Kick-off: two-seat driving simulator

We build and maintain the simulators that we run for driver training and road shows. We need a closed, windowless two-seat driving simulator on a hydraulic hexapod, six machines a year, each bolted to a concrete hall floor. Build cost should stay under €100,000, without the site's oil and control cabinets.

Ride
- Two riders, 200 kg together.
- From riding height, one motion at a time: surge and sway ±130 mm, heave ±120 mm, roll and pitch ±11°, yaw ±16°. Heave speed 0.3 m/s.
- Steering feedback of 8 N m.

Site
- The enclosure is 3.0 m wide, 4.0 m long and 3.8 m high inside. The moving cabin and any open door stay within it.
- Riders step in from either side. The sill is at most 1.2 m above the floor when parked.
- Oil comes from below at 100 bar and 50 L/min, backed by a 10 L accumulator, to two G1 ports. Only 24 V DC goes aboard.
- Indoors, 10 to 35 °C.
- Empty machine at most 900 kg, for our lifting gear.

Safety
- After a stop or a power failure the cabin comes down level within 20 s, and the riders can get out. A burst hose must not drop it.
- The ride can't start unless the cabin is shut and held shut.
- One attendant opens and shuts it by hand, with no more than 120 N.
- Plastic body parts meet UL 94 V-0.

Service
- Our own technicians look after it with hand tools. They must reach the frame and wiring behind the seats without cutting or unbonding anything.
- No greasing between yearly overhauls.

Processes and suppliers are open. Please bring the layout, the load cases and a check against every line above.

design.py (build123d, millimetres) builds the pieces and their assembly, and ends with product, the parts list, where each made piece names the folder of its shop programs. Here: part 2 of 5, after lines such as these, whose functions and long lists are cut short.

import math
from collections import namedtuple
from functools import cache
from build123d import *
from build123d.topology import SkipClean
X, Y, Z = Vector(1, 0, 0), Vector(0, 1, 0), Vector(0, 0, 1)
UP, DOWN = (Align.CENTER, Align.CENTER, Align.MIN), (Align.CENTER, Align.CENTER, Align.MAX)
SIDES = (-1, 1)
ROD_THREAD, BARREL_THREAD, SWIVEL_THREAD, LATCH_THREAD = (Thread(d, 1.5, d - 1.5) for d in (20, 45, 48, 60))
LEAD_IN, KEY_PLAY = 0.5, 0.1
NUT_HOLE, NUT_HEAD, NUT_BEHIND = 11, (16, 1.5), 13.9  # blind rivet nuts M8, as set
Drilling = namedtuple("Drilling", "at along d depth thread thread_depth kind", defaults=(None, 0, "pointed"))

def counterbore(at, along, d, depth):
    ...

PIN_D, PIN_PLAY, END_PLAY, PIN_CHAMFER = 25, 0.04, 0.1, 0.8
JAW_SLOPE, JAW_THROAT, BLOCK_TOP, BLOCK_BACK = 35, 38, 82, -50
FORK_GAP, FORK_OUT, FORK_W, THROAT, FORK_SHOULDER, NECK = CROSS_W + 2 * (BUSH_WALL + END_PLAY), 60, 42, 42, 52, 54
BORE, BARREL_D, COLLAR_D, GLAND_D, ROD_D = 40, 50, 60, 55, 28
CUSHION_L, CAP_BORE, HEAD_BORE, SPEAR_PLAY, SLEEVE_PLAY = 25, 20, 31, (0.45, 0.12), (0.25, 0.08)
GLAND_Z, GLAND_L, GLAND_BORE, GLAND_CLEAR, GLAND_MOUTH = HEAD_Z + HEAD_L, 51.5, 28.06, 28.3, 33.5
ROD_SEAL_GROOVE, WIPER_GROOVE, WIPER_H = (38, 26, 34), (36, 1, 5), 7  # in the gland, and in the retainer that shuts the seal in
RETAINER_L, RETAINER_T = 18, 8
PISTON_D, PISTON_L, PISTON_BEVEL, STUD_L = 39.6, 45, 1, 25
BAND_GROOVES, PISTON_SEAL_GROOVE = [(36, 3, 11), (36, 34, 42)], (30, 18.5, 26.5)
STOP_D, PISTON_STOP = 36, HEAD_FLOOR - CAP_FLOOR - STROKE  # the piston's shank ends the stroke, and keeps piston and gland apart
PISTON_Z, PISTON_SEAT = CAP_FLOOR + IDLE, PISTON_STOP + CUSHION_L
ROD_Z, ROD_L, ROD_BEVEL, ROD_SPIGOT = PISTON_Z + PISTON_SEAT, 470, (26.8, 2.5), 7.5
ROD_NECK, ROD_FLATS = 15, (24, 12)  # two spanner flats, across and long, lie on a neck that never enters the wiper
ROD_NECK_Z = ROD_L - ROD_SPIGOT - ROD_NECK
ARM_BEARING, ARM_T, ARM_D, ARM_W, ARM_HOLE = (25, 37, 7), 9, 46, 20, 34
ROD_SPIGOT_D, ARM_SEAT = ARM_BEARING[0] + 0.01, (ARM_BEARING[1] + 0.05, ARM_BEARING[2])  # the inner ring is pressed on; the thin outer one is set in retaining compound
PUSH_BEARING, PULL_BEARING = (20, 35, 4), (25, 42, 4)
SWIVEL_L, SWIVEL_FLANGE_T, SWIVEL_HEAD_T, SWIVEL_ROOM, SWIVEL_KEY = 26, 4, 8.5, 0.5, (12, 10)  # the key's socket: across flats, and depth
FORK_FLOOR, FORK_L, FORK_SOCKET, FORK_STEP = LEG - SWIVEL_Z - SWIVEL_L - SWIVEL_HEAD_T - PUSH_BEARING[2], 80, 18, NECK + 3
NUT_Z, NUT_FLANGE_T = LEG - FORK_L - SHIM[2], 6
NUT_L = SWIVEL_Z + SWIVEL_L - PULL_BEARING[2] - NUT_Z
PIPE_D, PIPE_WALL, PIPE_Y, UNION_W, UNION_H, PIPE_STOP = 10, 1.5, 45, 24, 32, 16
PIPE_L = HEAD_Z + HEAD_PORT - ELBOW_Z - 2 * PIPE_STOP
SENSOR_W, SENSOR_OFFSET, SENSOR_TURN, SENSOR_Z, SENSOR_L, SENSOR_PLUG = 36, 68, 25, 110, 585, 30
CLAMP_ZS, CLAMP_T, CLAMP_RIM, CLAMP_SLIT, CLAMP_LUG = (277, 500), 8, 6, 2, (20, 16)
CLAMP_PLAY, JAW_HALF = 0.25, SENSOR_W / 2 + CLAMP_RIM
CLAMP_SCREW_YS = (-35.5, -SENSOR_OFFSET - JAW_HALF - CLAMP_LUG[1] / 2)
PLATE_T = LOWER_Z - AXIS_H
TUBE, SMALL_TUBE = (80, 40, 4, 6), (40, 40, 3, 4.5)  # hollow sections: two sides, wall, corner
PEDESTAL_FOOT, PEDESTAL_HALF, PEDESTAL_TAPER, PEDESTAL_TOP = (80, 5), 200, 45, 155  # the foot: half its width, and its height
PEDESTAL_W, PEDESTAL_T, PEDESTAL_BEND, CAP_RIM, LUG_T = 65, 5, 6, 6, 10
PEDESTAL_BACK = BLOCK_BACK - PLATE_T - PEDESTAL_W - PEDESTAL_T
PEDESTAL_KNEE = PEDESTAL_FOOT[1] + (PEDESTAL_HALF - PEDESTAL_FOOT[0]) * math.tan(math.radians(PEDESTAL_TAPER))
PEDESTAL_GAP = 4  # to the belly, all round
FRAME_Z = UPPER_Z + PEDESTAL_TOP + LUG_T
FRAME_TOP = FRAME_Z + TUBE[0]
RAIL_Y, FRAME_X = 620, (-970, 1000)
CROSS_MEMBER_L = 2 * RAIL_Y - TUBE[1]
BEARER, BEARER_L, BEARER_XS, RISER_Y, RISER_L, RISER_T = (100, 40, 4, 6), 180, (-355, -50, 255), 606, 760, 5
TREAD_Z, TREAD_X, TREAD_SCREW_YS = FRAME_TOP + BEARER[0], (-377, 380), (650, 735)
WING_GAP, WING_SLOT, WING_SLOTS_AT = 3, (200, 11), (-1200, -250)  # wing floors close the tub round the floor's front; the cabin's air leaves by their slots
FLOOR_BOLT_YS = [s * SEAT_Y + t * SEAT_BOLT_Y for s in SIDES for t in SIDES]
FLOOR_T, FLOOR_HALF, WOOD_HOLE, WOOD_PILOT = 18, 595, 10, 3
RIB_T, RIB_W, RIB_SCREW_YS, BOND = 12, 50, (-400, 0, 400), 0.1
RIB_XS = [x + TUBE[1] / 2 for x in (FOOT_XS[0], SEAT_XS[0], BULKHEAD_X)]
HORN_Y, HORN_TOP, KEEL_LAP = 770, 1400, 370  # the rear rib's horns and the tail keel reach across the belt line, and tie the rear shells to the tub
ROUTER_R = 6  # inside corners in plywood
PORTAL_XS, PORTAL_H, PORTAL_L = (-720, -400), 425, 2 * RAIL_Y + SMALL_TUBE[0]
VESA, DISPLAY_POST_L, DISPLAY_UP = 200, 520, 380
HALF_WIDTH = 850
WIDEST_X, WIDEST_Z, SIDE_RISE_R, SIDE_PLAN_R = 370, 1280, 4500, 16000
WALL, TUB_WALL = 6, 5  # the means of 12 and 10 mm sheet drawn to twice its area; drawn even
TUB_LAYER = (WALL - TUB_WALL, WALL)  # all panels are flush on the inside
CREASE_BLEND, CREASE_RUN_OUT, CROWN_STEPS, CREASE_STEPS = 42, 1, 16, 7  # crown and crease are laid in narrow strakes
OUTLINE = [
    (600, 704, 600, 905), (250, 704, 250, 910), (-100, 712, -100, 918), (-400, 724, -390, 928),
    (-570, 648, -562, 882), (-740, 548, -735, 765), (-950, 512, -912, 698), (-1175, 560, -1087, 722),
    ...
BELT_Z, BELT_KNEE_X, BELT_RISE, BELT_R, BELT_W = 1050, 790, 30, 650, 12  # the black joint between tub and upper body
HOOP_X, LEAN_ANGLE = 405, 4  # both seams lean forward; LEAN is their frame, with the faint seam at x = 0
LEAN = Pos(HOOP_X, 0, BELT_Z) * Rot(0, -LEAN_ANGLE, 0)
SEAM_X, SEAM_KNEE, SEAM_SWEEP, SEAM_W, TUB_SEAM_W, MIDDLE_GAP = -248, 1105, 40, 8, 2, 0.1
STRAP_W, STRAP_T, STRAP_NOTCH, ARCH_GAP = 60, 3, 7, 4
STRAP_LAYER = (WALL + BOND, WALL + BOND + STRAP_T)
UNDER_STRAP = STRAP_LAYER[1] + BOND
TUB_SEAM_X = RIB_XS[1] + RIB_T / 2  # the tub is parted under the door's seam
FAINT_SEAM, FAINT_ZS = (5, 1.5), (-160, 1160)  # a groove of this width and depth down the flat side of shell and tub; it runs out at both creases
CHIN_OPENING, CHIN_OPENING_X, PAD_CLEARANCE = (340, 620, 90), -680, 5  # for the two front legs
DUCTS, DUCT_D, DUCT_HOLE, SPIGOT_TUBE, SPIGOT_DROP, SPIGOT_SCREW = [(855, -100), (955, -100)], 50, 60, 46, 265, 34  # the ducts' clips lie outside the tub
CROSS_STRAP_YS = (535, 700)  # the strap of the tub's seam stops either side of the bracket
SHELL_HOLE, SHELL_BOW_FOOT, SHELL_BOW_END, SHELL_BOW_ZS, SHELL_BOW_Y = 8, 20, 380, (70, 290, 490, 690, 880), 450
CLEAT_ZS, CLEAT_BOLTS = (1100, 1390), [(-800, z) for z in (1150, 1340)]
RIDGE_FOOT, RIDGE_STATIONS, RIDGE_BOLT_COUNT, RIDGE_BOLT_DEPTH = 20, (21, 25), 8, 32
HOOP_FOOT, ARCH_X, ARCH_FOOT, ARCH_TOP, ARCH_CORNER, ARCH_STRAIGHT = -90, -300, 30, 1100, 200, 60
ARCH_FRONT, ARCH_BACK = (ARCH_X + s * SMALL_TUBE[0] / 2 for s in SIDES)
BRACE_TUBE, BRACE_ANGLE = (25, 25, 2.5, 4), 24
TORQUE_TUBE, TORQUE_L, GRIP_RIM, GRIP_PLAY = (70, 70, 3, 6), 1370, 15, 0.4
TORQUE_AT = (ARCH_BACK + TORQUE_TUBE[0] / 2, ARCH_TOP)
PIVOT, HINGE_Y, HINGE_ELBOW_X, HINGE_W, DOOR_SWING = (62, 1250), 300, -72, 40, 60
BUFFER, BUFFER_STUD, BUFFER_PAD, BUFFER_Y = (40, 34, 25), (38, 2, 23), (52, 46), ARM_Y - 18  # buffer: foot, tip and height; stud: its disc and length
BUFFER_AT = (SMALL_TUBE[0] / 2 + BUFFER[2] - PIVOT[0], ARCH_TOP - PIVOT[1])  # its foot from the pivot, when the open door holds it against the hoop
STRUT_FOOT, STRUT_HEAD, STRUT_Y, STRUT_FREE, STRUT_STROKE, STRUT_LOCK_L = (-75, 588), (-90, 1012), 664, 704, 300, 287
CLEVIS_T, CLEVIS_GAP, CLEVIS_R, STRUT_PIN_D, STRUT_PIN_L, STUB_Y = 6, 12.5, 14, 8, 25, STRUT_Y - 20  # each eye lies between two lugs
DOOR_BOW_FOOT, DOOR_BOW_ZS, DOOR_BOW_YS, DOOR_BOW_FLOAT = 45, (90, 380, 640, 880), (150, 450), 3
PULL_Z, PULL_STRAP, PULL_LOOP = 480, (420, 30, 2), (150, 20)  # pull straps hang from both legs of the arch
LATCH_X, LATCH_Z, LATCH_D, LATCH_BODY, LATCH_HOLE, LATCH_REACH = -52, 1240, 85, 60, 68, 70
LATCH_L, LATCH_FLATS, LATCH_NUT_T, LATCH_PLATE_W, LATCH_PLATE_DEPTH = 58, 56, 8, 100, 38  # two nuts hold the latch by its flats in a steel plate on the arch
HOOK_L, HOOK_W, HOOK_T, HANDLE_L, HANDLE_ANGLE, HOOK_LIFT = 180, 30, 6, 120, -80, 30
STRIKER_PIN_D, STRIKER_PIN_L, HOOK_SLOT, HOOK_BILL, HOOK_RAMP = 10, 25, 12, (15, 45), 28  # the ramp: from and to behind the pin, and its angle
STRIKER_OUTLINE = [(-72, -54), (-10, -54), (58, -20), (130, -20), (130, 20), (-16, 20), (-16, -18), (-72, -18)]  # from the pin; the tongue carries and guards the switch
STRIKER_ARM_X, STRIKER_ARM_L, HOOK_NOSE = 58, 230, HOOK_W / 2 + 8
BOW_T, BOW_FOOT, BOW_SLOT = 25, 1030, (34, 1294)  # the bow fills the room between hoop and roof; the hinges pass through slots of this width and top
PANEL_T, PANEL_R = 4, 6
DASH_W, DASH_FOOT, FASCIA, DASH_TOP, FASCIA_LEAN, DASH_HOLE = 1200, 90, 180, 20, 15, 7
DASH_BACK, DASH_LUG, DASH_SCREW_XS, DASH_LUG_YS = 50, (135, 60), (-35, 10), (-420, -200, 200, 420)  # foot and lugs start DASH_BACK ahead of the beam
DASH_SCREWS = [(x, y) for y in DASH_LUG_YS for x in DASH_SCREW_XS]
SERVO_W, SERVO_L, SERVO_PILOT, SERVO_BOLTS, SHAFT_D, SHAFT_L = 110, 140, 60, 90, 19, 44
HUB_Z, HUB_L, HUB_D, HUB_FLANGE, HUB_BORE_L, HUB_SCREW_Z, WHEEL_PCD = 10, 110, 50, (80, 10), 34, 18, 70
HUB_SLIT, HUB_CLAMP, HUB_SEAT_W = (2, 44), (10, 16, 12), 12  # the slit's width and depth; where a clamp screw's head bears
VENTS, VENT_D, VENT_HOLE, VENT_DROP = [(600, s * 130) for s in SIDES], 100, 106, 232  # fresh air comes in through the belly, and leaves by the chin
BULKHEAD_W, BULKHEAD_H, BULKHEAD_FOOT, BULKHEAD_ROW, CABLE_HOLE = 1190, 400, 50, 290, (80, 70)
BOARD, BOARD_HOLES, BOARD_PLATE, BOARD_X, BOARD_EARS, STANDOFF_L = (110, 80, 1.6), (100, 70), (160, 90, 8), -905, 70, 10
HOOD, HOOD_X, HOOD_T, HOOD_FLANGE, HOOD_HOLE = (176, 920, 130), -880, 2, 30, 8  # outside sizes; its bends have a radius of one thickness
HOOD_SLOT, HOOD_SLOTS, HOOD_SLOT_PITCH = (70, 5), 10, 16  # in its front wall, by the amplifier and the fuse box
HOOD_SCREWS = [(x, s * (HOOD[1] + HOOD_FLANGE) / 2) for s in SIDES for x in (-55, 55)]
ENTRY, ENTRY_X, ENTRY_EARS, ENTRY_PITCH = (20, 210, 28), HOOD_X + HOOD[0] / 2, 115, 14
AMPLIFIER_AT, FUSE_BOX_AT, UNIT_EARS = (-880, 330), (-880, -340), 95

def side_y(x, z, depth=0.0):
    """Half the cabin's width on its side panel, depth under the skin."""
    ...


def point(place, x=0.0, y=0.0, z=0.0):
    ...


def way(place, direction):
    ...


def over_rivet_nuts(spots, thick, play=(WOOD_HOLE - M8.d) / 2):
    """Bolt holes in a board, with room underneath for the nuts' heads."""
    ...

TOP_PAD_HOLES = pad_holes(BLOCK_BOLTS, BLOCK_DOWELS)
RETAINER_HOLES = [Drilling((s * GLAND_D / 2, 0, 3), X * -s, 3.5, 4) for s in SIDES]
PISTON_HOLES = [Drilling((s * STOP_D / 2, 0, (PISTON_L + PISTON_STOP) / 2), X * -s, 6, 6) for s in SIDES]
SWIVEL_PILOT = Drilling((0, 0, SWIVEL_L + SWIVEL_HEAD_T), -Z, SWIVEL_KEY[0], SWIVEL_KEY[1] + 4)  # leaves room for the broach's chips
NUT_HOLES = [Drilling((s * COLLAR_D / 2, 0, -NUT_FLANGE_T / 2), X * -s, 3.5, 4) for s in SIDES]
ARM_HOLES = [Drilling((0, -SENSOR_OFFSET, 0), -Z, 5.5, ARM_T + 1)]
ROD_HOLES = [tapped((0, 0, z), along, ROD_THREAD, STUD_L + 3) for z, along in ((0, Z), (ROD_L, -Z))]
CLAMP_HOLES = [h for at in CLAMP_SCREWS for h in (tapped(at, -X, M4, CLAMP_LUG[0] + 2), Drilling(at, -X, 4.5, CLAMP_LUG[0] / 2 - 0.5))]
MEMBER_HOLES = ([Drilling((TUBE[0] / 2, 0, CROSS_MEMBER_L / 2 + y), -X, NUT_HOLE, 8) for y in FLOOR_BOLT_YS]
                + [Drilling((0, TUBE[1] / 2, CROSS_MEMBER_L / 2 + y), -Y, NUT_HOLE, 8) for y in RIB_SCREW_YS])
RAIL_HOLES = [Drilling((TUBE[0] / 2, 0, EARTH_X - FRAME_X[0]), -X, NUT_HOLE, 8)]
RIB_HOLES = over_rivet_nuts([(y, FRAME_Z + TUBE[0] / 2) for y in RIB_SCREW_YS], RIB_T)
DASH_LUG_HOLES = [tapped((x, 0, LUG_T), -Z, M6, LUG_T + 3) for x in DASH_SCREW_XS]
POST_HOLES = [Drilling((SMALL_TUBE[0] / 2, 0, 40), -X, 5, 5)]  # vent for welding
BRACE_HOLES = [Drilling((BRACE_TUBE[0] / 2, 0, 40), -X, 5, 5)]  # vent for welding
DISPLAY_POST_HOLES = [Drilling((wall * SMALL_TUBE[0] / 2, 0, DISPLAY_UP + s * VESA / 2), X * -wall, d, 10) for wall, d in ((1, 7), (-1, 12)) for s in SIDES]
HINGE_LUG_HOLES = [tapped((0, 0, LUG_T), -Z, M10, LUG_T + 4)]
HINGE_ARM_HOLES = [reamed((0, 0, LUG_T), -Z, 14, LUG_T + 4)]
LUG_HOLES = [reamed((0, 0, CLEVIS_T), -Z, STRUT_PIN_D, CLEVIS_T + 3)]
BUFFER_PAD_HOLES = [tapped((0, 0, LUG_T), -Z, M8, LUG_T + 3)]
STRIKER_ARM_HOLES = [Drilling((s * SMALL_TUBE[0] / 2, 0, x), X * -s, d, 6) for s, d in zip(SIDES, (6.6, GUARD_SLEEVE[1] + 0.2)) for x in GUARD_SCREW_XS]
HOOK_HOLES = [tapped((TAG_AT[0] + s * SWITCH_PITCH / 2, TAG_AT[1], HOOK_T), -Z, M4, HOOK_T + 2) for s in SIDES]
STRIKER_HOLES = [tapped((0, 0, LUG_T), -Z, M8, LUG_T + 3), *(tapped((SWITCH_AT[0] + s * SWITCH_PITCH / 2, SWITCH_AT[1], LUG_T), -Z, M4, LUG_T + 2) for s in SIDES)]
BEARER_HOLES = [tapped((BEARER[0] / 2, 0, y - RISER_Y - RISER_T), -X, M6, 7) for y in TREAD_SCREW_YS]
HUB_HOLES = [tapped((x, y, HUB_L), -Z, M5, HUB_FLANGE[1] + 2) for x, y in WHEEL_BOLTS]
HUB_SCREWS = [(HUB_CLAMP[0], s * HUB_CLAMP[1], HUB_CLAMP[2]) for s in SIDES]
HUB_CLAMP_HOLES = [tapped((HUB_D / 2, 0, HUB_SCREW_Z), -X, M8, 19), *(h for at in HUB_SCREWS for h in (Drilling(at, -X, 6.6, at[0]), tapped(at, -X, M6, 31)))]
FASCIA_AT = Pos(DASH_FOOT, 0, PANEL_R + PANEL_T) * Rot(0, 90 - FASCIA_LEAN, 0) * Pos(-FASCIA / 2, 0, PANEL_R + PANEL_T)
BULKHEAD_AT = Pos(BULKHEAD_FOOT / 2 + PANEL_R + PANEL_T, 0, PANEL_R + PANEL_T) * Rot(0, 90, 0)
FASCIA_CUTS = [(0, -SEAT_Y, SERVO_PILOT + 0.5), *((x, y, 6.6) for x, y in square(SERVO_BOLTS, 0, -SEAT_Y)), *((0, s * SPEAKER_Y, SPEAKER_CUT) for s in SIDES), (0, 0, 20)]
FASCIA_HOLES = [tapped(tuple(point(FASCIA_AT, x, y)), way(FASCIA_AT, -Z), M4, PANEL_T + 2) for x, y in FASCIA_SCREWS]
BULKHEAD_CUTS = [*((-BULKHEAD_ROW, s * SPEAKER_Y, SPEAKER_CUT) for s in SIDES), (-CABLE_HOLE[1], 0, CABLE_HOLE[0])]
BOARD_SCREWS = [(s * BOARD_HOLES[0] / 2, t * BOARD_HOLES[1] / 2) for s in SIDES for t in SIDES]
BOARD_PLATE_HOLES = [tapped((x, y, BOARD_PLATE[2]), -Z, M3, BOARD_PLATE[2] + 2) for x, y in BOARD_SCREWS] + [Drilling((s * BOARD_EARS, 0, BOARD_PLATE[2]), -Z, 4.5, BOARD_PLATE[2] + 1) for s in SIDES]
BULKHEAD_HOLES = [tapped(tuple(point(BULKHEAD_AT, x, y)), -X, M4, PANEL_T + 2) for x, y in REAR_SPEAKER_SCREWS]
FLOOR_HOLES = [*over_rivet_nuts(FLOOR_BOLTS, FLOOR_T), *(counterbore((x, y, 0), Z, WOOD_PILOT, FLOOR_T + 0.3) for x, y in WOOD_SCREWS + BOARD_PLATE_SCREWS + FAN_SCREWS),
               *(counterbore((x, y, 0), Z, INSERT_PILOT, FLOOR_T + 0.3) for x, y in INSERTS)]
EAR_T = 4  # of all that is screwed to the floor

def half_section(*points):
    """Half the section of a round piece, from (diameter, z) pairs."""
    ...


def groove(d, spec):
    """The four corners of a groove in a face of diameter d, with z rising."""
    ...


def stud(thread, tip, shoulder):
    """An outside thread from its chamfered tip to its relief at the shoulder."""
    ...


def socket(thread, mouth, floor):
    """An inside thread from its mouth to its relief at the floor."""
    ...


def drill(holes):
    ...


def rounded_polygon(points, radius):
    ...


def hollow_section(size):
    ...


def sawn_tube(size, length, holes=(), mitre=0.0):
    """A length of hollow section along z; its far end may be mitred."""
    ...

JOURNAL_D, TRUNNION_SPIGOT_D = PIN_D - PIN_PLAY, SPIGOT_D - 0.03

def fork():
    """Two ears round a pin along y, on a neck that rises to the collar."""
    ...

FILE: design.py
def make_seal_retainer():
    """Bottoms in the gland behind the rod seal, holds the wiper, and stands clear of the rod."""
    with BuildPart() as retainer:
        revolve(half_section((GLAND_CLEAR, -RETAINER_L), *groove(GLAND_CLEAR, WIPER_GROOVE)[:3], (GLAND_MOUTH, WIPER_GROOVE[2]), (GLAND_MOUTH, RETAINER_T),
                             (GLAND_D - 4, RETAINER_T), (GLAND_D, RETAINER_T - 2), (GLAND_D, 0), *stud(BARREL_THREAD, -RETAINER_L, 0)[::-1]), Axis.Z)
        drill(RETAINER_HOLES)
    return retainer.part


def cushion(bore, play, tip, root):
    """The taper that enters a cushion's bore, from its tip to its root."""
    return [(bore - play[0] - 2 * LEAD_IN, tip), (bore - play[0], tip + math.copysign(LEAD_IN, root - tip)), (bore - play[1], root)]


SPEAR, SLEEVE = cushion(CAP_BORE, SPEAR_PLAY, -CUSHION_L, 0), cushion(HEAD_BORE, SLEEVE_PLAY, PISTON_SEAT, PISTON_STOP)


def make_piston():
    with BuildPart() as piston:
        revolve(half_section((0, -CUSHION_L), *SPEAR, (PISTON_D - 2 * PISTON_BEVEL, 0), (PISTON_D, PISTON_BEVEL),
                             *groove(PISTON_D, BAND_GROOVES[0]), *groove(PISTON_D, PISTON_SEAL_GROOVE), *groove(PISTON_D, BAND_GROOVES[1]),
                             (PISTON_D, PISTON_L), (STOP_D, PISTON_L), (STOP_D, PISTON_STOP), *SLEEVE[::-1],
                             *stud(ROD_THREAD, PISTON_SEAT + STUD_L, PISTON_SEAT)[::-1], (0, PISTON_SEAT + STUD_L)), Axis.Z)
        drill(PISTON_HOLES)
    return piston.part


ROD_ENDS = [[(ROD_D - 2 * LEAD_IN, 0), (ROD_D, LEAD_IN)],
            [(ROD_SPIGOT_D - 2 * LEAD_IN, ROD_L), (ROD_SPIGOT_D, ROD_L - LEAD_IN), (ROD_SPIGOT_D, ROD_L - ROD_SPIGOT),
             (ROD_BEVEL[0], ROD_L - ROD_SPIGOT), (ROD_BEVEL[0], ROD_NECK_Z), (ROD_D, ROD_NECK_Z - ROD_BEVEL[1])]]


def make_piston_rod():
    with BuildPart() as rod:
        revolve(half_section((0, 0), *ROD_ENDS[0], *ROD_ENDS[1][::-1], (0, ROD_L)), Axis.Z)
        with Locations((0, 0, ROD_NECK_Z)), GridLocations(1, ROD_FLATS[0] + ROD_D, 1, 2):
            Box(ROD_D, ROD_D, ROD_FLATS[1], align=UP, mode=Mode.SUBTRACT)
        drill(ROD_HOLES)
    return rod.part


def make_swivel_stud():
    """Its head runs between two needle cages, one for push and one for pull."""
    flange, top, small, large = SWIVEL_L + SWIVEL_FLANGE_T, SWIVEL_L + SWIVEL_HEAD_T, PUSH_BEARING[1], PULL_BEARING[1]
    with BuildPart() as swivel:
        revolve(half_section((0, -STUD_L), *stud(ROD_THREAD, -STUD_L, 0), (JOURNAL_D, 0), (JOURNAL_D, SWIVEL_L), (large, SWIVEL_L), (large, flange),
                             (small, flange), (small, top - LEAD_IN), (small - 2 * LEAD_IN, top), (0, top)), Axis.Z)
        drill([SWIVEL_PILOT])
        extrude(hexagon(SWIVEL_KEY[0] + KEY_PLAY, top), -SWIVEL_KEY[1], mode=Mode.SUBTRACT)
    return swivel.part


def make_swivel_nut():
    with BuildPart() as nut:
        revolve(half_section((PIN_D, -NUT_FLANGE_T), (COLLAR_D, -NUT_FLANGE_T), (COLLAR_D, 0), *stud(SWIVEL_THREAD, NUT_L, 0)[::-1],
                             (PIN_D + 2 * PIN_CHAMFER, NUT_L), (PIN_D, NUT_L - PIN_CHAMFER)), Axis.Z)
        drill(NUT_HOLES)
    return nut.part


FORK_ROOM = [(bearing[1] + SWIVEL_ROOM, z) for bearing, zs in ((PULL_BEARING, (FORK_L - FORK_SOCKET, FORK_STEP)), (PUSH_BEARING, (FORK_STEP, FORK_FLOOR))) for z in zs]


def make_upper_fork():
    with BuildPart() as upper:
        add(fork())
        revolve(half_section((0, NECK), (COLLAR_D, NECK), (COLLAR_D, FORK_L - 1.5), (COLLAR_D - 3, FORK_L), (0, FORK_L)), Axis.Z)
        revolve(half_section((0, FORK_L), *socket(SWIVEL_THREAD, FORK_L, FORK_L - FORK_SOCKET), *FORK_ROOM, (0, FORK_FLOOR)), Axis.Z, mode=Mode.SUBTRACT)
    return upper.part


def make_oil_pipe():
    with BuildPart() as pipe:
        Cylinder(PIPE_D / 2, PIPE_L, align=UP)
        Cylinder(PIPE_D / 2 - PIPE_WALL, PIPE_L, align=UP, mode=Mode.SUBTRACT)
    return pipe.part


def make_sensor_clamp():
    """A ring round the barrel and jaws round the sensor, each with its own slit and screw."""
    with BuildPart() as clamp:
        with BuildSketch():
            Circle(BARREL_D / 2 + CLAMP_RIM)
            Rectangle(CLAMP_LUG[0], SENSOR_OFFSET, align=(Align.CENTER, Align.MAX))
            with Locations((0, CLAMP_SCREW_YS[1] + 2)):
                RectangleRounded(CLAMP_LUG[0], CLAMP_LUG[1] + 4, 2)
            with Locations((0, -SENSOR_OFFSET)):
                RectangleRounded(2 * JAW_HALF, 2 * JAW_HALF, 5)
                Rectangle(SENSOR_W + CLAMP_PLAY, SENSOR_W + CLAMP_PLAY, mode=Mode.SUBTRACT)
                Rectangle(CLAMP_SLIT, SENSOR_OFFSET, align=(Align.CENTER, Align.MAX), mode=Mode.SUBTRACT)
            Circle((BARREL_D + CLAMP_PLAY) / 2, mode=Mode.SUBTRACT)
            with Locations((0, JAW_HALF - SENSOR_OFFSET)):
                Rectangle(CLAMP_SLIT, BARREL_D / 2, align=(Align.CENTER, Align.MIN), mode=Mode.SUBTRACT)
                Rectangle(CLAMP_LUG[0], CLAMP_SLIT, align=Align.MIN, mode=Mode.SUBTRACT)
        extrude(amount=CLAMP_T)
        drill(CLAMP_HOLES)
    return clamp.part


def arm_outline():
    with BuildSketch() as outline:
        Circle(ARM_D / 2)
        SlotCenterPoint((0, -SENSOR_OFFSET / 2), (0, 0), ARM_W)
        fillet(outline.vertices().filter_by(lambda v: -ARM_D / 2 < v.Y < -1), 12)
    return outline.sketch


def make_sensor_arm():
    seat, deep = ARM_SEAT
    with BuildPart() as arm:
        extrude(arm_outline(), -ARM_T)
        revolve(half_section((0, 0), (seat + 2 * LEAD_IN, 0), (seat, -LEAD_IN), (seat, -deep), (ARM_HOLE, -deep), (ARM_HOLE, -ARM_T), (0, -ARM_T)), Axis.Z, mode=Mode.SUBTRACT)
        drill(ARM_HOLES)
    return arm.part


# ---- Cabin frame
def pedestal_outline(inset=0.0):
    """A bracket seen from outside, or the room within a wall of that thickness."""
    (foot, low), taper = PEDESTAL_FOOT, math.radians(PEDESTAL_TAPER)
    right = [(foot - inset * math.tan(taper / 2), low + inset), (PEDESTAL_HALF - inset, PEDESTAL_KNEE + inset * math.tan(math.pi / 4 - taper / 2)), (PEDESTAL_HALF - inset, PEDESTAL_TOP)]
    with BuildSketch() as outline:
        Polygon(*right, *[(-x, y) for x, y in right[::-1]], align=None)
        fillet(outline.vertices().filter_by(lambda v: v.Y < PEDESTAL_TOP - 1), PEDESTAL_BEND + PEDESTAL_T - inset)
    return outline.sketch


def make_top_pad():
    with BuildPart() as pad:
        extrude(pedestal_outline(), PLATE_T)
        drill(TOP_PAD_HOLES)
    return pad.part


def make_pedestal():
    """One bent strip is the bracket's floor and both its flanks."""
    with BuildPart() as strip:
        extrude(pedestal_outline(), PEDESTAL_W)
        extrude(pedestal_outline(PEDESTAL_T), PEDESTAL_W, mode=Mode.SUBTRACT)
    return strip.part


def make_pedestal_back():
    with BuildPart() as back:
        extrude(pedestal_outline(), PEDESTAL_T)
    return back.part


def make_pedestal_cap():
    with BuildPart() as cap:
        with BuildSketch():
            RectangleRounded(2 * (PEDESTAL_HALF + CAP_RIM), BLOCK_BACK - PEDESTAL_BACK + 2 * CAP_RIM, CAP_RIM)
            with Locations((-PEDESTAL_HALF / 4, 0), (PEDESTAL_HALF / 4, 0)):  # vents for welding
                Circle(5, mode=Mode.SUBTRACT)
        extrude(amount=LUG_T)
    return cap.part


def make_side_rail():
    return sawn_tube(TUBE, FRAME_X[1] - FRAME_X[0], RAIL_HOLES)


def make_cross_member():
    return sawn_tube(TUBE, CROSS_MEMBER_L, MEMBER_HOLES)


def make_portal_post():
    return sawn_tube(SMALL_TUBE, PORTAL_H, POST_HOLES)


def make_portal_beam():
    return sawn_tube(SMALL_TUBE, PORTAL_L)


def make_dash_lug():
    with BuildPart() as lug:
        with BuildSketch(), Locations((DASH_LUG[0] / 2 - DASH_BACK, 0)):
            RectangleRounded(*DASH_LUG, 12)
        extrude(amount=LUG_T)
        drill(DASH_LUG_HOLES)
    return lug.part


def make_sill_riser():
    with BuildPart() as riser:
        Box(RISER_L, BEARER[0], RISER_T, align=Align.MIN)
    return riser.part


def make_sill_bearer():
    return sawn_tube(BEARER, BEARER_L, BEARER_HOLES)


def make_board_plate():
    with BuildPart() as plate:
        with BuildSketch():
            RectangleRounded(*BOARD_PLATE[:2], 8)
        extrude(amount=BOARD_PLATE[2])
        drill(BOARD_PLATE_HOLES)
    return plate.part


def make_display_post():
    return sawn_tube(SMALL_TUBE, DISPLAY_POST_L, DISPLAY_POST_HOLES)


def arch_leg(x, foot):
    """Centre (y, z) and radius of the leg of an arch that follows the side at x of the leaning frame."""
    half, spots = SMALL_TUBE[0] / 2, []
    for z, inset in ((foot, ARCH_STRAIGHT**2 / 2 / SIDE_RISE_R), (ARCH_TOP * 0.4, 0), (ARCH_TOP * 0.8, 0)):
        corners = [point(LEAN, x + s * half, 0, z) for s in SIDES]
        spots.append((min(side_y(p.X, p.Z, WALL + ARCH_GAP) for p in corners) - inset, z))
    outer = Edge.make_three_point_arc(*spots)
    return outer.arc_center, outer.radius - half


def arch_path(x, foot):
    """The middle line of an arch, from its left foot to its right."""
    centre, radius = arch_leg(x, foot)
    low, high = math.asin((foot + ARCH_STRAIGHT - centre.Y) / radius), math.asin((ARCH_TOP - ARCH_CORNER - centre.Y) / (radius - ARCH_CORNER))
    a, b, c = (centre + Vector(math.cos(t), math.sin(t)) * radius for t in (low, (low + high) / 2, high))
    d = Vector(c.X - ARCH_CORNER * math.cos(high), ARCH_TOP)
    end = a + Vector(math.sin(low), -math.cos(low)) * ARCH_STRAIGHT
    left = [Vector(-p.X, p.Y) for p in (a, b, c, d, end)]
    with BuildLine() as path:
        Line(left[4], left[0])
        ThreePointArc(*left[:3])
        RadiusArc(left[2], left[3], ARCH_CORNER)
        Line(left[3], d)
        RadiusArc(d, c, ARCH_CORNER)
        ThreePointArc(c, b, a)
        Line(a, end)
    return Plane.YZ * path.wire()


def arch(x, foot, holes=()):
    path = arch_path(x, foot)
    with BuildPart() as tube:
        with BuildSketch(Plane(path @ 0, x_dir=X, z_dir=path % 0)):
            add(hollow_section(SMALL_TUBE))
        sweep(path=path)
        drill(holes)
    return tube.part


def make_hoop():
    return arch(0, HOOP_FOOT, HOOP_HOLES)


def on_leg(z, x=ARCH_X, foot=ARCH_FOOT):
    """How far the middle of an arch's leg lies from the cabin's, at z."""
    centre, radius = arch_leg(x, foot)
    return centre.X + math.sqrt(radius**2 - (z - centre.Y) ** 2)


SHELL_BOW_SCREWS = [*((-on_leg(z, 0, HOOP_FOOT), z) for z in SHELL_BOW_ZS), (-SHELL_BOW_Y, ARCH_TOP)]
DOOR_BOW_SCREWS = [(s * y, z) for s in SIDES for y, z in (*((on_leg(z), z) for z in DOOR_BOW_ZS), *((y, ARCH_TOP) for y in DOOR_BOW_YS))]
ARCH_NUTS = [Plane((s * SMALL_TUBE[0] / 2, y, z), x_dir=-Z, z_dir=X * s).location
             for s, spots in zip(SIDES, (DOOR_BOW_SCREWS, [(t * on_leg(PULL_Z), PULL_Z) for t in SIDES])) for y, z in spots]
DOOR_ARCH_HOLES = [Drilling(tuple(nut.position), way(nut, -Z), NUT_HOLE, 8) for nut in ARCH_NUTS]
DOOR_BOW_HOLES = over_rivet_nuts([(-y, z) for y, z in DOOR_BOW_SCREWS], RIB_T, DOOR_BOW_FLOAT)


def make_door_arch():
    return arch(ARCH_X, ARCH_FOOT, DOOR_ARCH_HOLES)


def make_torque_tube():
    return sawn_tube(TORQUE_TUBE, TORQUE_L)

def to_hoop(start_y, z):
    """Length and mitre of a tube that runs from start_y to the inside of the hoop, at z of the leaning frame."""
    centre, radius = arch_leg(0, HOOP_FOOT)
    radius -= SMALL_TUBE[0] / 2
    slope = math.asin((max(z, HOOP_FOOT + ARCH_STRAIGHT) - centre.Y) / radius)
    return math.floor((centre.X + radius / math.cos(slope) - (z - centre.Y) * math.tan(slope) - start_y - 0.05) * 10) / 10, round(-math.degrees(slope), 1)


OUTRIGGER_L, OUTRIGGER_MITRE = to_hoop(CROSS_MEMBER_L / 2, FRAME_TOP + TUBE[0] / 2 - BELT_Z)
STUB_L, STUB_MITRE = to_hoop(STUB_Y, STRUT_FOOT[1])


def make_outrigger():
    return sawn_tube(TUBE, OUTRIGGER_L, mitre=OUTRIGGER_MITRE)


def make_strut_stub():
    return sawn_tube(SMALL_TUBE, STUB_L, mitre=STUB_MITRE)


def under_corner(y):
    """The middle of the hoop's inner face in a corner, y from the middle of the cabin."""
    flat = arch_path(0, HOOP_FOOT).edges().sort_by(Axis.Z)[-1].length
    return point(LEAN, 0, y, ARCH_TOP - ARCH_CORNER + math.sqrt((ARCH_CORNER - SMALL_TUBE[0] / 2) ** 2 - (y - flat / 2) ** 2))


BRACE_EDGES = [under_corner(RAIL_Y + s * BRACE_TUBE[1] / 2) for s in SIDES]
BRACE_TOP = (BRACE_EDGES[0] + BRACE_EDGES[1]) / 2
BRACE_X = BRACE_TOP.X + (BRACE_TOP.Z - FRAME_TOP) * math.tan(math.radians(BRACE_ANGLE))
BRACE_L = math.floor((BRACE_TOP.Z - FRAME_TOP) / math.cos(math.radians(BRACE_ANGLE)) * 10) / 10
BRACE_MITRES = (-BRACE_ANGLE, LEAN_ANGLE - BRACE_ANGLE)  # at the rail, and at the hoop, where the cut is bevelled too
BRACE_BEVEL = round(math.degrees(math.atan((BRACE_EDGES[0] - BRACE_EDGES[1]).dot(way(LEAN, Z)) / BRACE_TUBE[1] / math.cos(math.radians(BRACE_MITRES[1])))), 1)


def make_hoop_brace_left():
    foot, head, bevel = (math.tan(math.radians(angle)) for angle in (*BRACE_MITRES, BRACE_BEVEL))
    with BuildPart() as brace:
        extrude(hollow_section(BRACE_TUBE), BRACE_L + BRACE_TUBE[0], both=True)
        split(bisect_by=Plane((0, 0, 0), z_dir=(-foot, 0, 1)), keep=Keep.TOP)
        split(bisect_by=Plane((0, 0, BRACE_L), z_dir=(-head, -bevel, 1)), keep=Keep.BOTTOM)
        drill(BRACE_HOLES)
    return brace.part


def make_hoop_brace_right():
    return other_side(make_hoop_brace_left())


def from_hole(hole, *points):
    return [(x - hole[0], z - hole[1]) for x, z in points]


def make_hinge_lug():
    """Sits on the top and the back of the hoop."""
    half = SMALL_TUBE[0] / 2
    seat = from_hole(PIVOT, (5 - half, ARCH_TOP + half), (half, ARCH_TOP + half), (half, ARCH_TOP + 5 - half), (half + 25, ARCH_TOP + 5 - half))
    with BuildPart() as lug:
        with BuildSketch() as outline:
            Polygon(*seat, (24, 22), (-14, 22), align=None)
            fillet(outline.vertices().group_by(Axis.Y)[-1], 14)
        extrude(amount=LUG_T)
        drill(HINGE_LUG_HOLES)
    return lug.part


def tube_grip(eye, radius, tube, side):
    """The outline of a plate that tapers from a jaw round a square tube to an eye."""
    s, setback = math.copysign(1, eye[0] - tube[0]), 8
    with BuildSketch() as outline:
        with Locations((tube[0] + s * (GRIP_RIM + setback) / 2, tube[1])):
            RectangleRounded(side + GRIP_RIM - setback, side + 2 * GRIP_RIM, 6)
        with Locations(eye):
            Circle(radius)
        make_hull()
        with Locations(tube):
            Rectangle(side, side + GRIP_PLAY, mode=Mode.SUBTRACT)
    return outline.sketch


def make_hinge_arm():
    """A goose neck that passes under the roof's edge; its tail carries the buffer."""
    elbow, tube = from_hole(PIVOT, (HINGE_ELBOW_X, ARCH_TOP), TORQUE_AT)
    half, seat, (end, start) = HINGE_W / 2, BUFFER_AT[0] + LUG_T, (BUFFER_AT[1] + s * BUFFER_PAD[1] / 2 for s in SIDES)
    with BuildPart() as arm:
        with BuildSketch():
            add(tube_grip(elbow, half - 1, tube, TORQUE_TUBE[0]))
            SlotCenterPoint(Vector(elbow) / 2, elbow, HINGE_W)
            Polygon((-half, 0), (seat, start), (seat, end), (half, end), (half, 0), align=None, rotation=DOOR_SWING)
        extrude(amount=LUG_T)
        drill(HINGE_ARM_HOLES)
    return arm.part


def make_buffer_pad():
    with BuildPart() as pad:
        with BuildSketch():
            RectangleRounded(*BUFFER_PAD, 4)
        extrude(amount=LUG_T)
        drill(BUFFER_PAD_HOLES)
    return pad.part


def clevis_lug(pin, tube, side):
    with BuildPart() as lug:
        extrude(tube_grip((0, 0), CLEVIS_R, *from_hole(pin, tube), side), CLEVIS_T, dir=Z)
        drill(LUG_HOLES)
    return lug.part


def make_strut_lug():
    return clevis_lug(STRUT_FOOT, (0, STRUT_FOOT[1]), SMALL_TUBE[0])


def make_door_lug():
    return clevis_lug(STRUT_HEAD, TORQUE_AT, TORQUE_TUBE[0])


def latch_section(play=0.0):
    with BuildSketch() as section:
        Circle(LATCH_BODY / 2 + play)
        Rectangle(2 * LATCH_BODY, LATCH_FLATS + 2 * play, mode=Mode.INTERSECT)
    return section.sketch


def make_latch_plate():
    """Reaches from the front of the arch to the latch."""
    reach = min((ARCH_FRONT - point(LEAN.inverse() * LATCH_PLATE, 0, 0, z).X) / way(LEAN.inverse() * LATCH_PLATE, X).X for z in (0, CLEVIS_T))
    with BuildPart() as plate:
        with BuildSketch():
            Circle(LATCH_PLATE_W / 2)
            Rectangle(reach, LATCH_PLATE_W, align=(Align.MIN, Align.CENTER))
            add(latch_section(0.2), mode=Mode.SUBTRACT)
        extrude(amount=CLEVIS_T)
    return plate.part


def make_striker_arm():
    return sawn_tube(SMALL_TUBE, STRIKER_ARM_L, STRIKER_ARM_HOLES)


def make_striker():
    with BuildPart() as striker:
        extrude(rounded_polygon(STRIKER_OUTLINE, 8), LUG_T)
        drill(STRIKER_HOLES)
    return striker.part


def make_latch_hook():
    """Its ramp rides up the striker pin as the door shuts, and spring and weight drop it over the pin, which bears on the slot's far flank.
    The inside handle hangs down and is pulled back, so that a hand that leans on the hook only shuts it."""
    half, (heel, tip) = HOOK_W / 2, (HOOK_L + x for x in HOOK_BILL)
    with BuildPart() as hook:
        with BuildSketch() as outline:
            with PolarLocations(HANDLE_L / 2, 1, HANDLE_ANGLE):
                SlotCenterToCenter(HANDLE_L, HOOK_W - 2)
            add(rounded_polygon([(-half, -half), (heel, -half), (tip, (tip - heel) * math.tan(math.radians(HOOK_RAMP)) - half), (tip, HOOK_NOSE), (heel - 40, HOOK_NOSE), (half, half), (-half, half)], 6))
            with Locations((HOOK_L - (HOOK_SLOT - STRIKER_PIN_D) / 2 + 0.2, -0.5)):
                SlotCenterPoint((0, -half), (0, 0), HOOK_SLOT, mode=Mode.SUBTRACT)
            fillet([v for v in outline.vertices() if abs(v.X - HOOK_L) < HOOK_SLOT and v.Y < 1 - half], 2)
            Rectangle(10.2, 10.2, mode=Mode.SUBTRACT)
        extrude(amount=HOOK_T)
        drill(HOOK_HOLES)
    return hook.part


def make_floor():
    with BuildPart() as floor:
        with BuildSketch():
            with Locations((sum(FRAME_X) / 2, 0)):
                RectangleRounded(FRAME_X[1] - FRAME_X[0], 2 * FLOOR_HALF, 10)
            with Locations(*DUCTS):
                Circle(SPIGOT_TUBE / 2 + 1, mode=Mode.SUBTRACT)
            with Locations(*VENTS):
                Circle(VENT_D / 2 + 1, mode=Mode.SUBTRACT)
        extrude(amount=FLOOR_T)
        drill(FLOOR_HOLES)
    return floor.part


# ---- Cockpit
def bent_section(start, *runs):
    """The section of a bent panel on XZ. It starts along +x with its outside on z = 0; runs are straights and the angles between them."""
    here, mid = Pos(start, PANEL_T / 2), PANEL_R + PANEL_T / 2
    with BuildSketch(Plane.XZ) as section:
        for length, angle in zip(runs[::2], (*runs[1::2], 0)):
            with Locations(here):
                Rectangle(length, PANEL_T, align=(Align.MIN, Align.CENTER))
            if angle:
                centre = here * Pos(length, mid)
                edge = Edge.make_line(point(centre, 0, -PANEL_R), point(centre, 0, -PANEL_R - PANEL_T))
                add(Face.revolve(edge, angle, Axis(centre.position, Z)))
                here = centre * Rot(0, 0, angle) * Pos(0, -mid)
    return section.sketch


DASH_RUNS = (DASH_BACK + DASH_FOOT, 90 + FASCIA_LEAN, FASCIA, 90 - FASCIA_LEAN, DASH_TOP)
BULKHEAD_RUNS = (BULKHEAD_FOOT, 90, BULKHEAD_H)


def make_dashboard():
    with BuildPart() as dash:
        extrude(bent_section(-DASH_BACK, *DASH_RUNS), DASH_W / 2, both=True)
        drill([Drilling(point(FASCIA_AT, x, y), way(FASCIA_AT, -Z), d, PANEL_T) for x, y, d in FASCIA_CUTS])
        drill([Drilling((x, y, 0), Z, DASH_HOLE, PANEL_T) for x, y in DASH_SCREWS])
        drill(FASCIA_HOLES)
    return dash.part


def make_bulkhead():
    with BuildPart() as panel:
        extrude(bent_section(-BULKHEAD_FOOT / 2, *BULKHEAD_RUNS), BULKHEAD_W / 2, both=True)
        drill([Drilling(point(BULKHEAD_AT, x, y), -X, d, PANEL_T) for x, y, d in BULKHEAD_CUTS])
        drill([Drilling((0, y, 0), Z, WOOD_HOLE, PANEL_T) for y in FLOOR_BOLT_YS])
        drill(BULKHEAD_HOLES)
    return panel.part


def hood_section(plane, wide, flange=0):
    """The hood's top with two of its walls, which may end in flanges."""
    half, top, foot = (wide - HOOD_T) / 2, HOOD[2] - HOOD_T / 2, HOOD_T / 2 if flange else 0
    right = [(half, top), (half, foot), *[(wide / 2 + flange, foot)] * bool(flange)]
    with BuildSketch(plane) as section:
        with BuildLine():
            FilletPolyline(*[(-x, z) for x, z in right[::-1]], *right, radius=1.5 * HOOD_T)
        trace(line_width=HOOD_T)
    return section.sketch


HOOD_SLOT_YS = [unit[1] + (k - (HOOD_SLOTS - 1) / 2) * HOOD_SLOT_PITCH for unit in (FUSE_BOX_AT, AMPLIFIER_AT) for k in range(HOOD_SLOTS)]
HOOD_NOTCHES = [(ENTRY[1] + 2, ENTRY[2] + 1), (2 * ENTRY_EARS + 20, EAR_T + 6)]  # over the entry frame, and over its ears


def make_equipment_hood():
    long, wide, high = HOOD
    with BuildPart() as hood:
        extrude(hood_section(Plane.XZ, long), wide / 2 - 2 * HOOD_T, both=True)
        extrude(hood_section(Plane.YZ, wide, HOOD_FLANGE), long / 2 - 2 * HOOD_T, both=True)
        with BuildSketch(Plane.YZ), Locations(*[(y, high / 2) for y in HOOD_SLOT_YS]):
            SlotOverall(*HOOD_SLOT, 90)
        extrude(amount=-long, mode=Mode.SUBTRACT)
        with Locations((long / 2, 0)):
            for notch in HOOD_NOTCHES:
                Box(ENTRY[0], *notch, align=UP, mode=Mode.SUBTRACT)
        drill([Drilling((x, y, 0), Z, HOOD_HOLE, HOOD_T) for x, y in HOOD_SCREWS])
    return hood.part


def make_wheel_hub():
    """Two screws draw its slit end shut on the shaft; the set screw clocks it on the flat."""
    flange_d, flange_t = HUB_FLANGE
    with BuildPart() as hub:
        revolve(half_section((0, HUB_BORE_L), (SHAFT_D, HUB_BORE_L), (SHAFT_D, LEAD_IN), (SHAFT_D + 1, 0), (HUB_D - 2, 0), (HUB_D, 1),
                             (HUB_D, HUB_L - flange_t), (flange_d, HUB_L - flange_t), (flange_d, HUB_L), (0, HUB_L)), Axis.Z)
        Box(HUB_SLIT[0], HUB_D, HUB_SLIT[1], align=UP, mode=Mode.SUBTRACT)
        with BuildSketch(Plane.YZ.offset(HUB_CLAMP[0])):
            for _, y, z in HUB_SCREWS:
                SlotCenterPoint((2 * y, z), (y, z), HUB_SEAT_W)
        extrude(amount=HUB_D / 2, mode=Mode.SUBTRACT)
        drill(HUB_HOLES + HUB_CLAMP_HOLES)
    return hub.part


def make_input_board():
    with BuildPart() as board:
        with BuildSketch():
            Rectangle(*BOARD[:2])
            with Locations(*BOARD_SCREWS):
                Circle(1.6, mode=Mode.SUBTRACT)
        extrude(amount=BOARD[2])
    return board.part


# ---- Cabin skin
def profile(x0, z0, x1, z1):
    """Points across the skin at one station: over the crown, then round the crease until it runs out through the side."""
    def crown(share):
        k = 0.12 * share + 0.35 * share**2 + 0.53 * share**4  # the first term is draft at the middle seam
        return Vector(x0 + (x1 - x0) * k, -share * side_y(x1, z1), z0 + (z1 - z0) * k)

    corner, last = crown(1), 1 - CREASE_BLEND / (crown(1) - crown(0.99)).length / 100
    end = corner + Vector(x1 - x0, 0, z1 - z0).normalized() * CREASE_BLEND
    blend = Edge.make_bezier(crown(last), corner, (end.X, -side_y(end.X, end.Z) - CREASE_RUN_OUT, end.Z))
    return [crown(last * (k - 0.5) / (CROWN_STEPS - 0.5)) for k in range(CROWN_STEPS)] + blend.positions([k / CREASE_STEPS for k in range(CREASE_STEPS + 1)])


def loop_through(points):
    return Edge.make_spline(list(points), periodic=True, parameters=list(range(len(points) + 1)))


def band(depth):
    """Roof, nose, belly and tail from the middle to the left side, depth under the skin."""
    rings = list(zip(*(profile(*station) for station in OUTLINE)))
    across = [Edge.make_spline(list(points)) for points in zip(*rings)]
    wires = []
    for ring in rings:
        loop = loop_through(ring)
        wires.append(Wire([loop_through([p + loop.tangent_at(p).cross(curve.tangent_at(p)).normalized() * depth for p, curve in zip(ring, across)])]))
    return Shell.make_loft(wires, ruled=True)


@cache
def body(depth):
    """The left half of the cabin as a solid, depth under the skin; it runs a little past the middle."""
    plan_axis = Axis((WIDEST_X, SIDE_PLAN_R - HALF_WIDTH, 0), Z)
    with BuildPart() as slab:
        with BuildSketch(Plane.YZ.offset(WIDEST_X), mode=Mode.PRIVATE) as section:
            with BuildLine():
                side = Spline(*[(-side_y(WIDEST_X, z, depth), z) for z in range(350, 2551, 275)])
                Polyline(side @ 1, (50, (side @ 1).Y), (50, (side @ 0).Y), side @ 0)
            make_face()
        revolve(section.sketch.rotate(plan_axis, -8), plan_axis, 16)
        split(bisect_by=Plane.XZ.offset(-10))
    with BuildPart() as half:
        add(min(slab.solid().split(band(depth), keep=Keep.ALL), key=lambda s: s.volume))
    return half.part


@cache
def shell(outer, inner):
    """The layer between two depths under the skin's face."""
    with BuildPart() as skin:
        add(body(outer))
        add(body(inner), mode=Mode.SUBTRACT)
    return skin.part


def belt_line(rise):
    """The joint between tub and upper body in the side view, moved up by rise: nose, both ends of the knee, tail."""
    a = math.radians(BELT_RISE)
    centre = Vector(BELT_KNEE_X - BELT_R * math.tan(a / 2), BELT_Z + BELT_R)
    end = centre + Vector(math.sin(a), -math.cos(a)) * (BELT_R - rise)
    return [Vector(-1700, BELT_Z + rise), Vector(centre.X, BELT_Z + rise), end, end + Vector(math.cos(a), math.sin(a)) * 900]


def seam_line(shift):
    """The door's seam in the side view, moved back by shift: foot, knee, top."""
    a = math.radians(SEAM_SWEEP)
    x, z = SEAM_X + shift, SEAM_KNEE - shift * math.tan(a / 2)
    return [Vector(p.X, p.Z) for p in (point(LEAN, x, 0, -200), point(LEAN, x, 0, z), point(LEAN, x + 450 * math.sin(a), 0, z + 450 * math.cos(a)))]


def faint_line(shift):
    return [Vector(p.X, p.Z) for p in (point(LEAN, shift, 0, -200), point(LEAN, shift, 0, 1380))]


def by_belt(rise, side):
    """All that lies above (1) or below (-1) the belt line."""
    nose, start, end, tail = belt_line(rise)
    with BuildSketch() as zone:
        with BuildLine():
            RadiusArc(end, start, BELT_R - rise)
            Polyline(start, nose, (nose.X, BELT_Z + side * 1500), (tail.X, BELT_Z + side * 1500), tail, end)
        make_face()
    return zone.sketch


def by_seam(line, side):
    """All that lies behind (1) or ahead of (-1) a seam."""
    with BuildSketch() as zone:
        with BuildLine():
            Polyline(*line, (side * 1800, line[-1].Y), (side * 1800, line[0].Y), close=True)
        make_face()
    return zone.sketch


def panel(first, *others, gap=MIDDLE_GAP, reach=HALF_WIDTH + 50, layer=(0, WALL)):
    """The part of the left skin that lies in all the given zones of the side view."""
    with BuildPart() as piece:
        with BuildSketch(Plane.XZ.offset(gap)):
            add(first)
            for zone in others:
                add(zone, mode=Mode.INTERSECT)
        extrude(amount=reach)
        add(shell(*layer), mode=Mode.INTERSECT)
    return piece.part


def other_side(piece, mode=Mode.REPLACE):
    with BuildPart() as twin:
        add(piece)
        mirror(about=Plane.XZ, mode=mode)
    return twin.part


def tub_seam(side):
    return by_seam([Vector(TUB_SEAM_X + side * TUB_SEAM_W / 2, z) for z in (400, 1800)], side)


def chin_opening():
    with BuildSketch() as opening:
        with Locations((CHIN_OPENING_X, 0)):
            RectangleRounded(*CHIN_OPENING)
    return opening.sketch


def pad_opening():
    """Follows the left bracket where its tapered flanks pass the belly, and the knee of the front one."""
    head, (foot, low), taper = HEADS[2], PEDESTAL_FOOT, math.radians(PEDESTAL_TAPER)
    face, back = BLOCK_BACK + PEDESTAL_GAP, PEDESTAL_BACK - PEDESTAL_GAP

    def to_belly(start, along):
        line = Axis(point(head, *start), way(head, along))
        return min((spot - line.position).length for spot, _ in body(WALL).find_intersection_points(line))

    def beside_flank(s, z):
        reach = foot + to_belly((s * foot, low, z), (s * math.cos(taper), math.sin(taper), 0)) * math.cos(taper)
        return s * (min(reach, PEDESTAL_HALF) + PEDESTAL_GAP), z

    knee = (-PEDESTAL_HALF - PEDESTAL_GAP, face - to_belly((-PEDESTAL_HALF, PEDESTAL_KNEE, face), -Z))
    corners = [beside_flank(-1, face), beside_flank(1, face), beside_flank(1, back), beside_flank(-1, back), knee]
    return rounded_polygon([tuple(point(head, x, 0, z))[:2] for x, z in corners], ROUTER_R + 0.5)


@cache
def make_front_tub_left():
    with BuildPart() as tub:
        add(panel(by_belt(-BELT_W / 2, -1), tub_seam(-1), layer=TUB_LAYER))
        with SkipClean():
            extrude(chin_opening() + pad_opening(), BELT_Z, dir=Z, mode=Mode.SUBTRACT, clean=False)
    return tub.part


def make_front_tub_right():
    return other_side(make_front_tub_left())


def faint_floor(wall):
    """The floor of the groove in a left panel with that wall, from below to above."""
    spots = [point(LEAN, 0, 0, z) for z in (FAINT_ZS[0], sum(FAINT_ZS) / 2, FAINT_ZS[1])]
    return Edge.make_three_point_arc(*[(p.X, -side_y(p.X, p.Z, WALL - wall + FAINT_SEAM[1]), p.Z) for p in spots])


def faint_seam(wall):
    """The groove's section along its middle."""
    plane = Plane(LEAN * Plane.YZ.location)
    low, middle, high = (plane.to_local_coords(faint_floor(wall) @ k) for k in (0, 0.5, 1))
    with BuildSketch(plane) as section:
        with BuildLine():
            ThreePointArc(low, middle, high)
            Polyline(high, (-HALF_WIDTH - WALL, high.Y), (-HALF_WIDTH - WALL, low.Y), low)
        make_face()
    return section.sketch


@cache
def rear_tub():
    with BuildPart() as tub:
        add(panel(by_belt(-BELT_W / 2, -1), tub_seam(1), layer=TUB_LAYER))
        with BuildSketch():
            add(pad_opening())
            with Locations(VENTS[0]):
                Circle(VENT_HOLE / 2)
        with SkipClean():
            extrude(amount=BELT_Z, dir=Z, mode=Mode.SUBTRACT, clean=False)
            extrude(faint_seam(TUB_WALL), FAINT_SEAM[0] / 2, both=True, mode=Mode.SUBTRACT, clean=False)
    return tub.part


def make_rear_tub_left():
    plain = rear_tub()
    with BuildPart() as tub, SkipClean():
        add(plain, clean=False)
        with BuildSketch(), Locations(*DUCTS):
            Circle(DUCT_HOLE / 2)
        extrude(amount=BELT_Z, mode=Mode.SUBTRACT, clean=False)
    return tub.part


def make_rear_tub_right():
    return other_side(rear_tub())


@cache
def door_skin():
    return panel(by_belt(BELT_W / 2, 1), by_seam(seam_line(-SEAM_W / 2), -1))


def make_door_skin_left():
    with BuildPart() as skin:
        add(door_skin())
        with BuildSketch(Plane.XZ), Locations((LATCH_X, LATCH_Z)):
            Circle(LATCH_HOLE / 2)
        with SkipClean():
            extrude(amount=HALF_WIDTH, mode=Mode.SUBTRACT, clean=False)
    return skin.part


def make_door_skin_right():
    return other_side(door_skin())


@cache
def make_rear_shell_left():
    with BuildPart() as skin:
        add(panel(by_belt(BELT_W / 2, 1), by_seam(seam_line(SEAM_W / 2), 1)))
        with SkipClean():
            extrude(faint_seam(WALL), FAINT_SEAM[0] / 2, both=True, mode=Mode.SUBTRACT, clean=False)
    return skin.part


def make_rear_shell_right():
    return other_side(make_rear_shell_left())


def make_belt_seal():
    return other_side(panel(by_belt(-BELT_W / 2, 1), by_belt(BELT_W / 2, -1), gap=0), Mode.ADD)


def make_door_seal():
    return other_side(panel(by_belt(BELT_W / 2, 1), by_seam(seam_line(-SEAM_W / 2), 1), by_seam(seam_line(SEAM_W / 2), -1), gap=0), Mode.ADD)


def room(plane, depth=WALL + BOND):
    """The left half of the room inside the skin where a plane cuts it, in that plane's coordinates."""
    return plane.to_local_coords((body(depth) & Face.make_rect(8000, 8000, plane)).face())


def strap_notch(outline, axis):
    """Clears the middle strap at the low end of an outline along axis."""
    with BuildSketch() as notch, Locations(axis.direction * outline.bounding_box().min.dot(axis.direction)):
        SlotCenterToCenter(STRAP_W, 2 * STRAP_NOTCH, 90 * axis.direction.X)
    return notch.sketch


def flange_holes(spots):
    return [counterbore((x, y, 0), Z, SHELL_HOLE, RIB_T + 0.3) for x, y in spots]


def ridge_bolts():
    """In the side view, from the roof down the tail; the last two pass through the keel."""
    ridge = loop_through([Vector(x, z) for x, z, _, _ in OUTLINE])
    start, end = (ridge.param_at_point(OUTLINE[k][:2]) for k in RIDGE_STATIONS)
    shares = [start + (end - start) * k / (RIDGE_BOLT_COUNT - 1) for k in range(RIDGE_BOLT_COUNT)]
    return [tuple(ridge @ k + (ridge % k).cross(Z) * RIDGE_BOLT_DEPTH)[:2] for k in shares]


RIDGE_BOLTS = ridge_bolts()
SHELL_BOW_HOLES, CLEAT_HOLES, RIDGE_HOLES = (flange_holes(spots) for spots in (SHELL_BOW_SCREWS, CLEAT_BOLTS, RIDGE_BOLTS))
SPINE_HOLES, KEEL_HOLES, HORN_HOLES = RIDGE_HOLES[:-2], RIDGE_HOLES[-2:], flange_holes([(s * y, z) for y, z in CLEAT_BOLTS for s in SIDES])
RIB_TOP, RIB_HALF = FRAME_TOP - 5, FLOOR_HALF - 100


def tub_rib(x, tight, *edge, keel=False, holes=()):
    """A rib behind a cross member, bonded into the tub. tight is how far behind x the tub is narrowest along it; edge is its left edge, from the top's end outward."""
    with BuildPart() as rib:
        with BuildSketch() as outline:
            add(room(Plane.YZ.offset(x + tight), UNDER_STRAP if keel else WALL + BOND))
            add(rounded_polygon([(RIB_W, 0), (RIB_W, RIB_TOP), (-RIB_HALF, RIB_TOP), *edge], ROUTER_R), mode=Mode.INTERSECT)
            split(bisect_by=Plane.YZ, keep=Keep.BOTTOM)
            mirror(about=Plane.YZ)
            if keel:
                with Locations((0, outline.sketch.bounding_box().min.Y)):
                    SlotCenterToCenter(2 * (RIB_W - UNDER_STRAP), RIB_T + 0.4, 90, mode=Mode.SUBTRACT)
            else:
                add(strap_notch(outline.sketch, Axis.Y), mode=Mode.SUBTRACT)
        extrude(amount=RIB_T, dir=Z)
        drill([*RIB_HOLES, *holes])
    return rib.part


def make_chin_rib():
    return tub_rib(RIB_XS[0], RIB_T, (-RIB_HALF, 0))


def make_middle_rib():
    return tub_rib(RIB_XS[1], RIB_T / 2, (-RIB_HALF, 0), keel=True)


def make_rear_rib():
    """It passes under the side rails, and rises in two horns."""
    inner, outer, under = 10 - FLOOR_HALF, -RAIL_Y - TUBE[1] / 2 - 5, FRAME_Z - 1
    return tub_rib(RIB_XS[2], RIB_T, (inner, under), (outer, under), (outer, FRAME_TOP), (-HORN_Y, BELT_Z), (-HORN_Y, HORN_TOP), (-2 * HALF_WIDTH, HORN_TOP), (-2 * HALF_WIDTH, 0),
                   holes=HORN_HOLES)


def spine(*zones, hollow=None, depth=UNDER_STRAP, y=RIB_T / 2, holes=()):
    """A rib along the middle seam. Its outer face lies y from the middle, and its edge depth under the skin."""
    with BuildPart() as rib:
        with BuildSketch():
            add(room(Plane.XZ.offset(y), depth))
            add(hollow or room(Plane.XZ, RIB_W), mode=Mode.SUBTRACT)
            for zone in zones:
                add(zone, mode=Mode.INTERSECT)
        extrude(amount=RIB_T, dir=Z)
        drill(holes)
    return rib.part


def between(front, rear, top, bottom=0.0):
    """A zone from one x to another."""
    with BuildSketch() as zone, Locations((front, bottom)):
        Rectangle(rear - front, top - bottom, align=Align.MIN)
    return zone.sketch


SILL_Z, SILL_SETBACK, BOARD_SETBACK, NOSE_X = BELT_Z + BELT_W / 2, 0.8, 0.5, -1600  # the nose's corners lean in over both sills; NOSE_X lies ahead of it


def make_chin_keel():
    """Carries the wing floors ahead of the first cross member."""
    member = rounded_polygon([(FRAME_X[0] - WING_GAP, FRAME_Z - WING_GAP), (0, FRAME_Z - WING_GAP), (0, BELT_Z), (FRAME_X[0] - WING_GAP, BELT_Z)], ROUTER_R)
    return spine(between(NOSE_X, RIB_XS[0], FRAME_TOP), hollow=member)


def make_belly_keel():
    return spine(between(CHIN_OPENING_X + CHIN_OPENING[0] / 2 + RIB_W, RIB_XS[2], FRAME_Z))


def make_tail_keel():
    return spine(between(RIB_XS[2] + RIB_T, -NOSE_X, 2 * BELT_Z), by_belt(KEEL_LAP, -1), holes=KEEL_HOLES)


def make_door_spine():
    return spine(by_belt(BELT_W / 2, 1), by_seam(faint_line(ARCH_FRONT - RIB_T - BOND), -1))


def make_tail_spine():
    """Stays on the cabin, and backs the seam between the rear shells."""
    return spine(by_belt(KEEL_LAP + BOND, 1), by_seam(faint_line(BOW_T / 2 + BOND), 1), depth=WALL + BOND, holes=SPINE_HOLES)


def make_ridge_flange():
    return spine(by_belt(RIDGE_FOOT, 1), by_seam(faint_line(BOW_T), 1), depth=WALL + BOND, y=1.5 * RIB_T, holes=RIDGE_HOLES)


def make_shell_cleat():
    with BuildPart() as cleat:
        with BuildSketch() as outline:
            add(room(Plane.YZ.offset(RIB_XS[2])))
            add(between(-HALF_WIDTH, -HORN_Y, *CLEAT_ZS[::-1]), mode=Mode.INTERSECT)
            fillet(outline.vertices().group_by(Axis.X)[-1], 20)
        extrude(amount=RIB_T, dir=Z)
        drill(CLEAT_HOLES)
    return cleat.part


def middle_strap(*zones):
    return other_side(panel(*zones, gap=0, reach=STRAP_W / 2, layer=STRAP_LAYER), Mode.ADD)


def make_chin_strap():
    return middle_strap(between(NOSE_X, CHIN_OPENING_X - CHIN_OPENING[0] / 2 - PAD_CLEARANCE, TREAD_Z - WING_GAP))


def make_belly_strap():
    return middle_strap(between(CHIN_OPENING_X + CHIN_OPENING[0] / 2 + PAD_CLEARANCE, -NOSE_X, 2 * BELT_Z), by_belt(0, -1))


def make_door_strap():
    """Ends short of the door's sill and of its seal."""
    return middle_strap(by_belt(30, 1), by_seam(seam_line(-14), -1))


def cross_strap(inner, outer):
    return panel(between(TUB_SEAM_X - STRAP_W / 2, TUB_SEAM_X + STRAP_W / 2, TREAD_Z - WING_GAP), gap=inner, reach=outer - inner, layer=STRAP_LAYER)


@cache
def make_cross_strap_left():
    return cross_strap(STRAP_W / 2 + 1, CROSS_STRAP_YS[0])


def make_cross_strap_right():
    return other_side(make_cross_strap_left())


@cache
def make_side_strap_left():
    return cross_strap(CROSS_STRAP_YS[1], HALF_WIDTH)


def make_side_strap_right():
    return other_side(make_side_strap_left())


def doorway(x, foot):
    """The left half of the opening inside an arch."""
    centre, radius = arch_leg(x, foot)
    with BuildSketch() as opening:
        add(between(-HALF_WIDTH, ROUTER_R, ARCH_TOP - SMALL_TUBE[0] / 2))
        with Locations((-centre.X, centre.Y)):
            Circle(radius - SMALL_TUBE[0] / 2, mode=Mode.INTERSECT)
        fillet(opening.vertices().group_by(Axis.Y)[-1].sort_by(Axis.X)[0], ARCH_CORNER - SMALL_TUBE[0] / 2)
    return opening.sketch
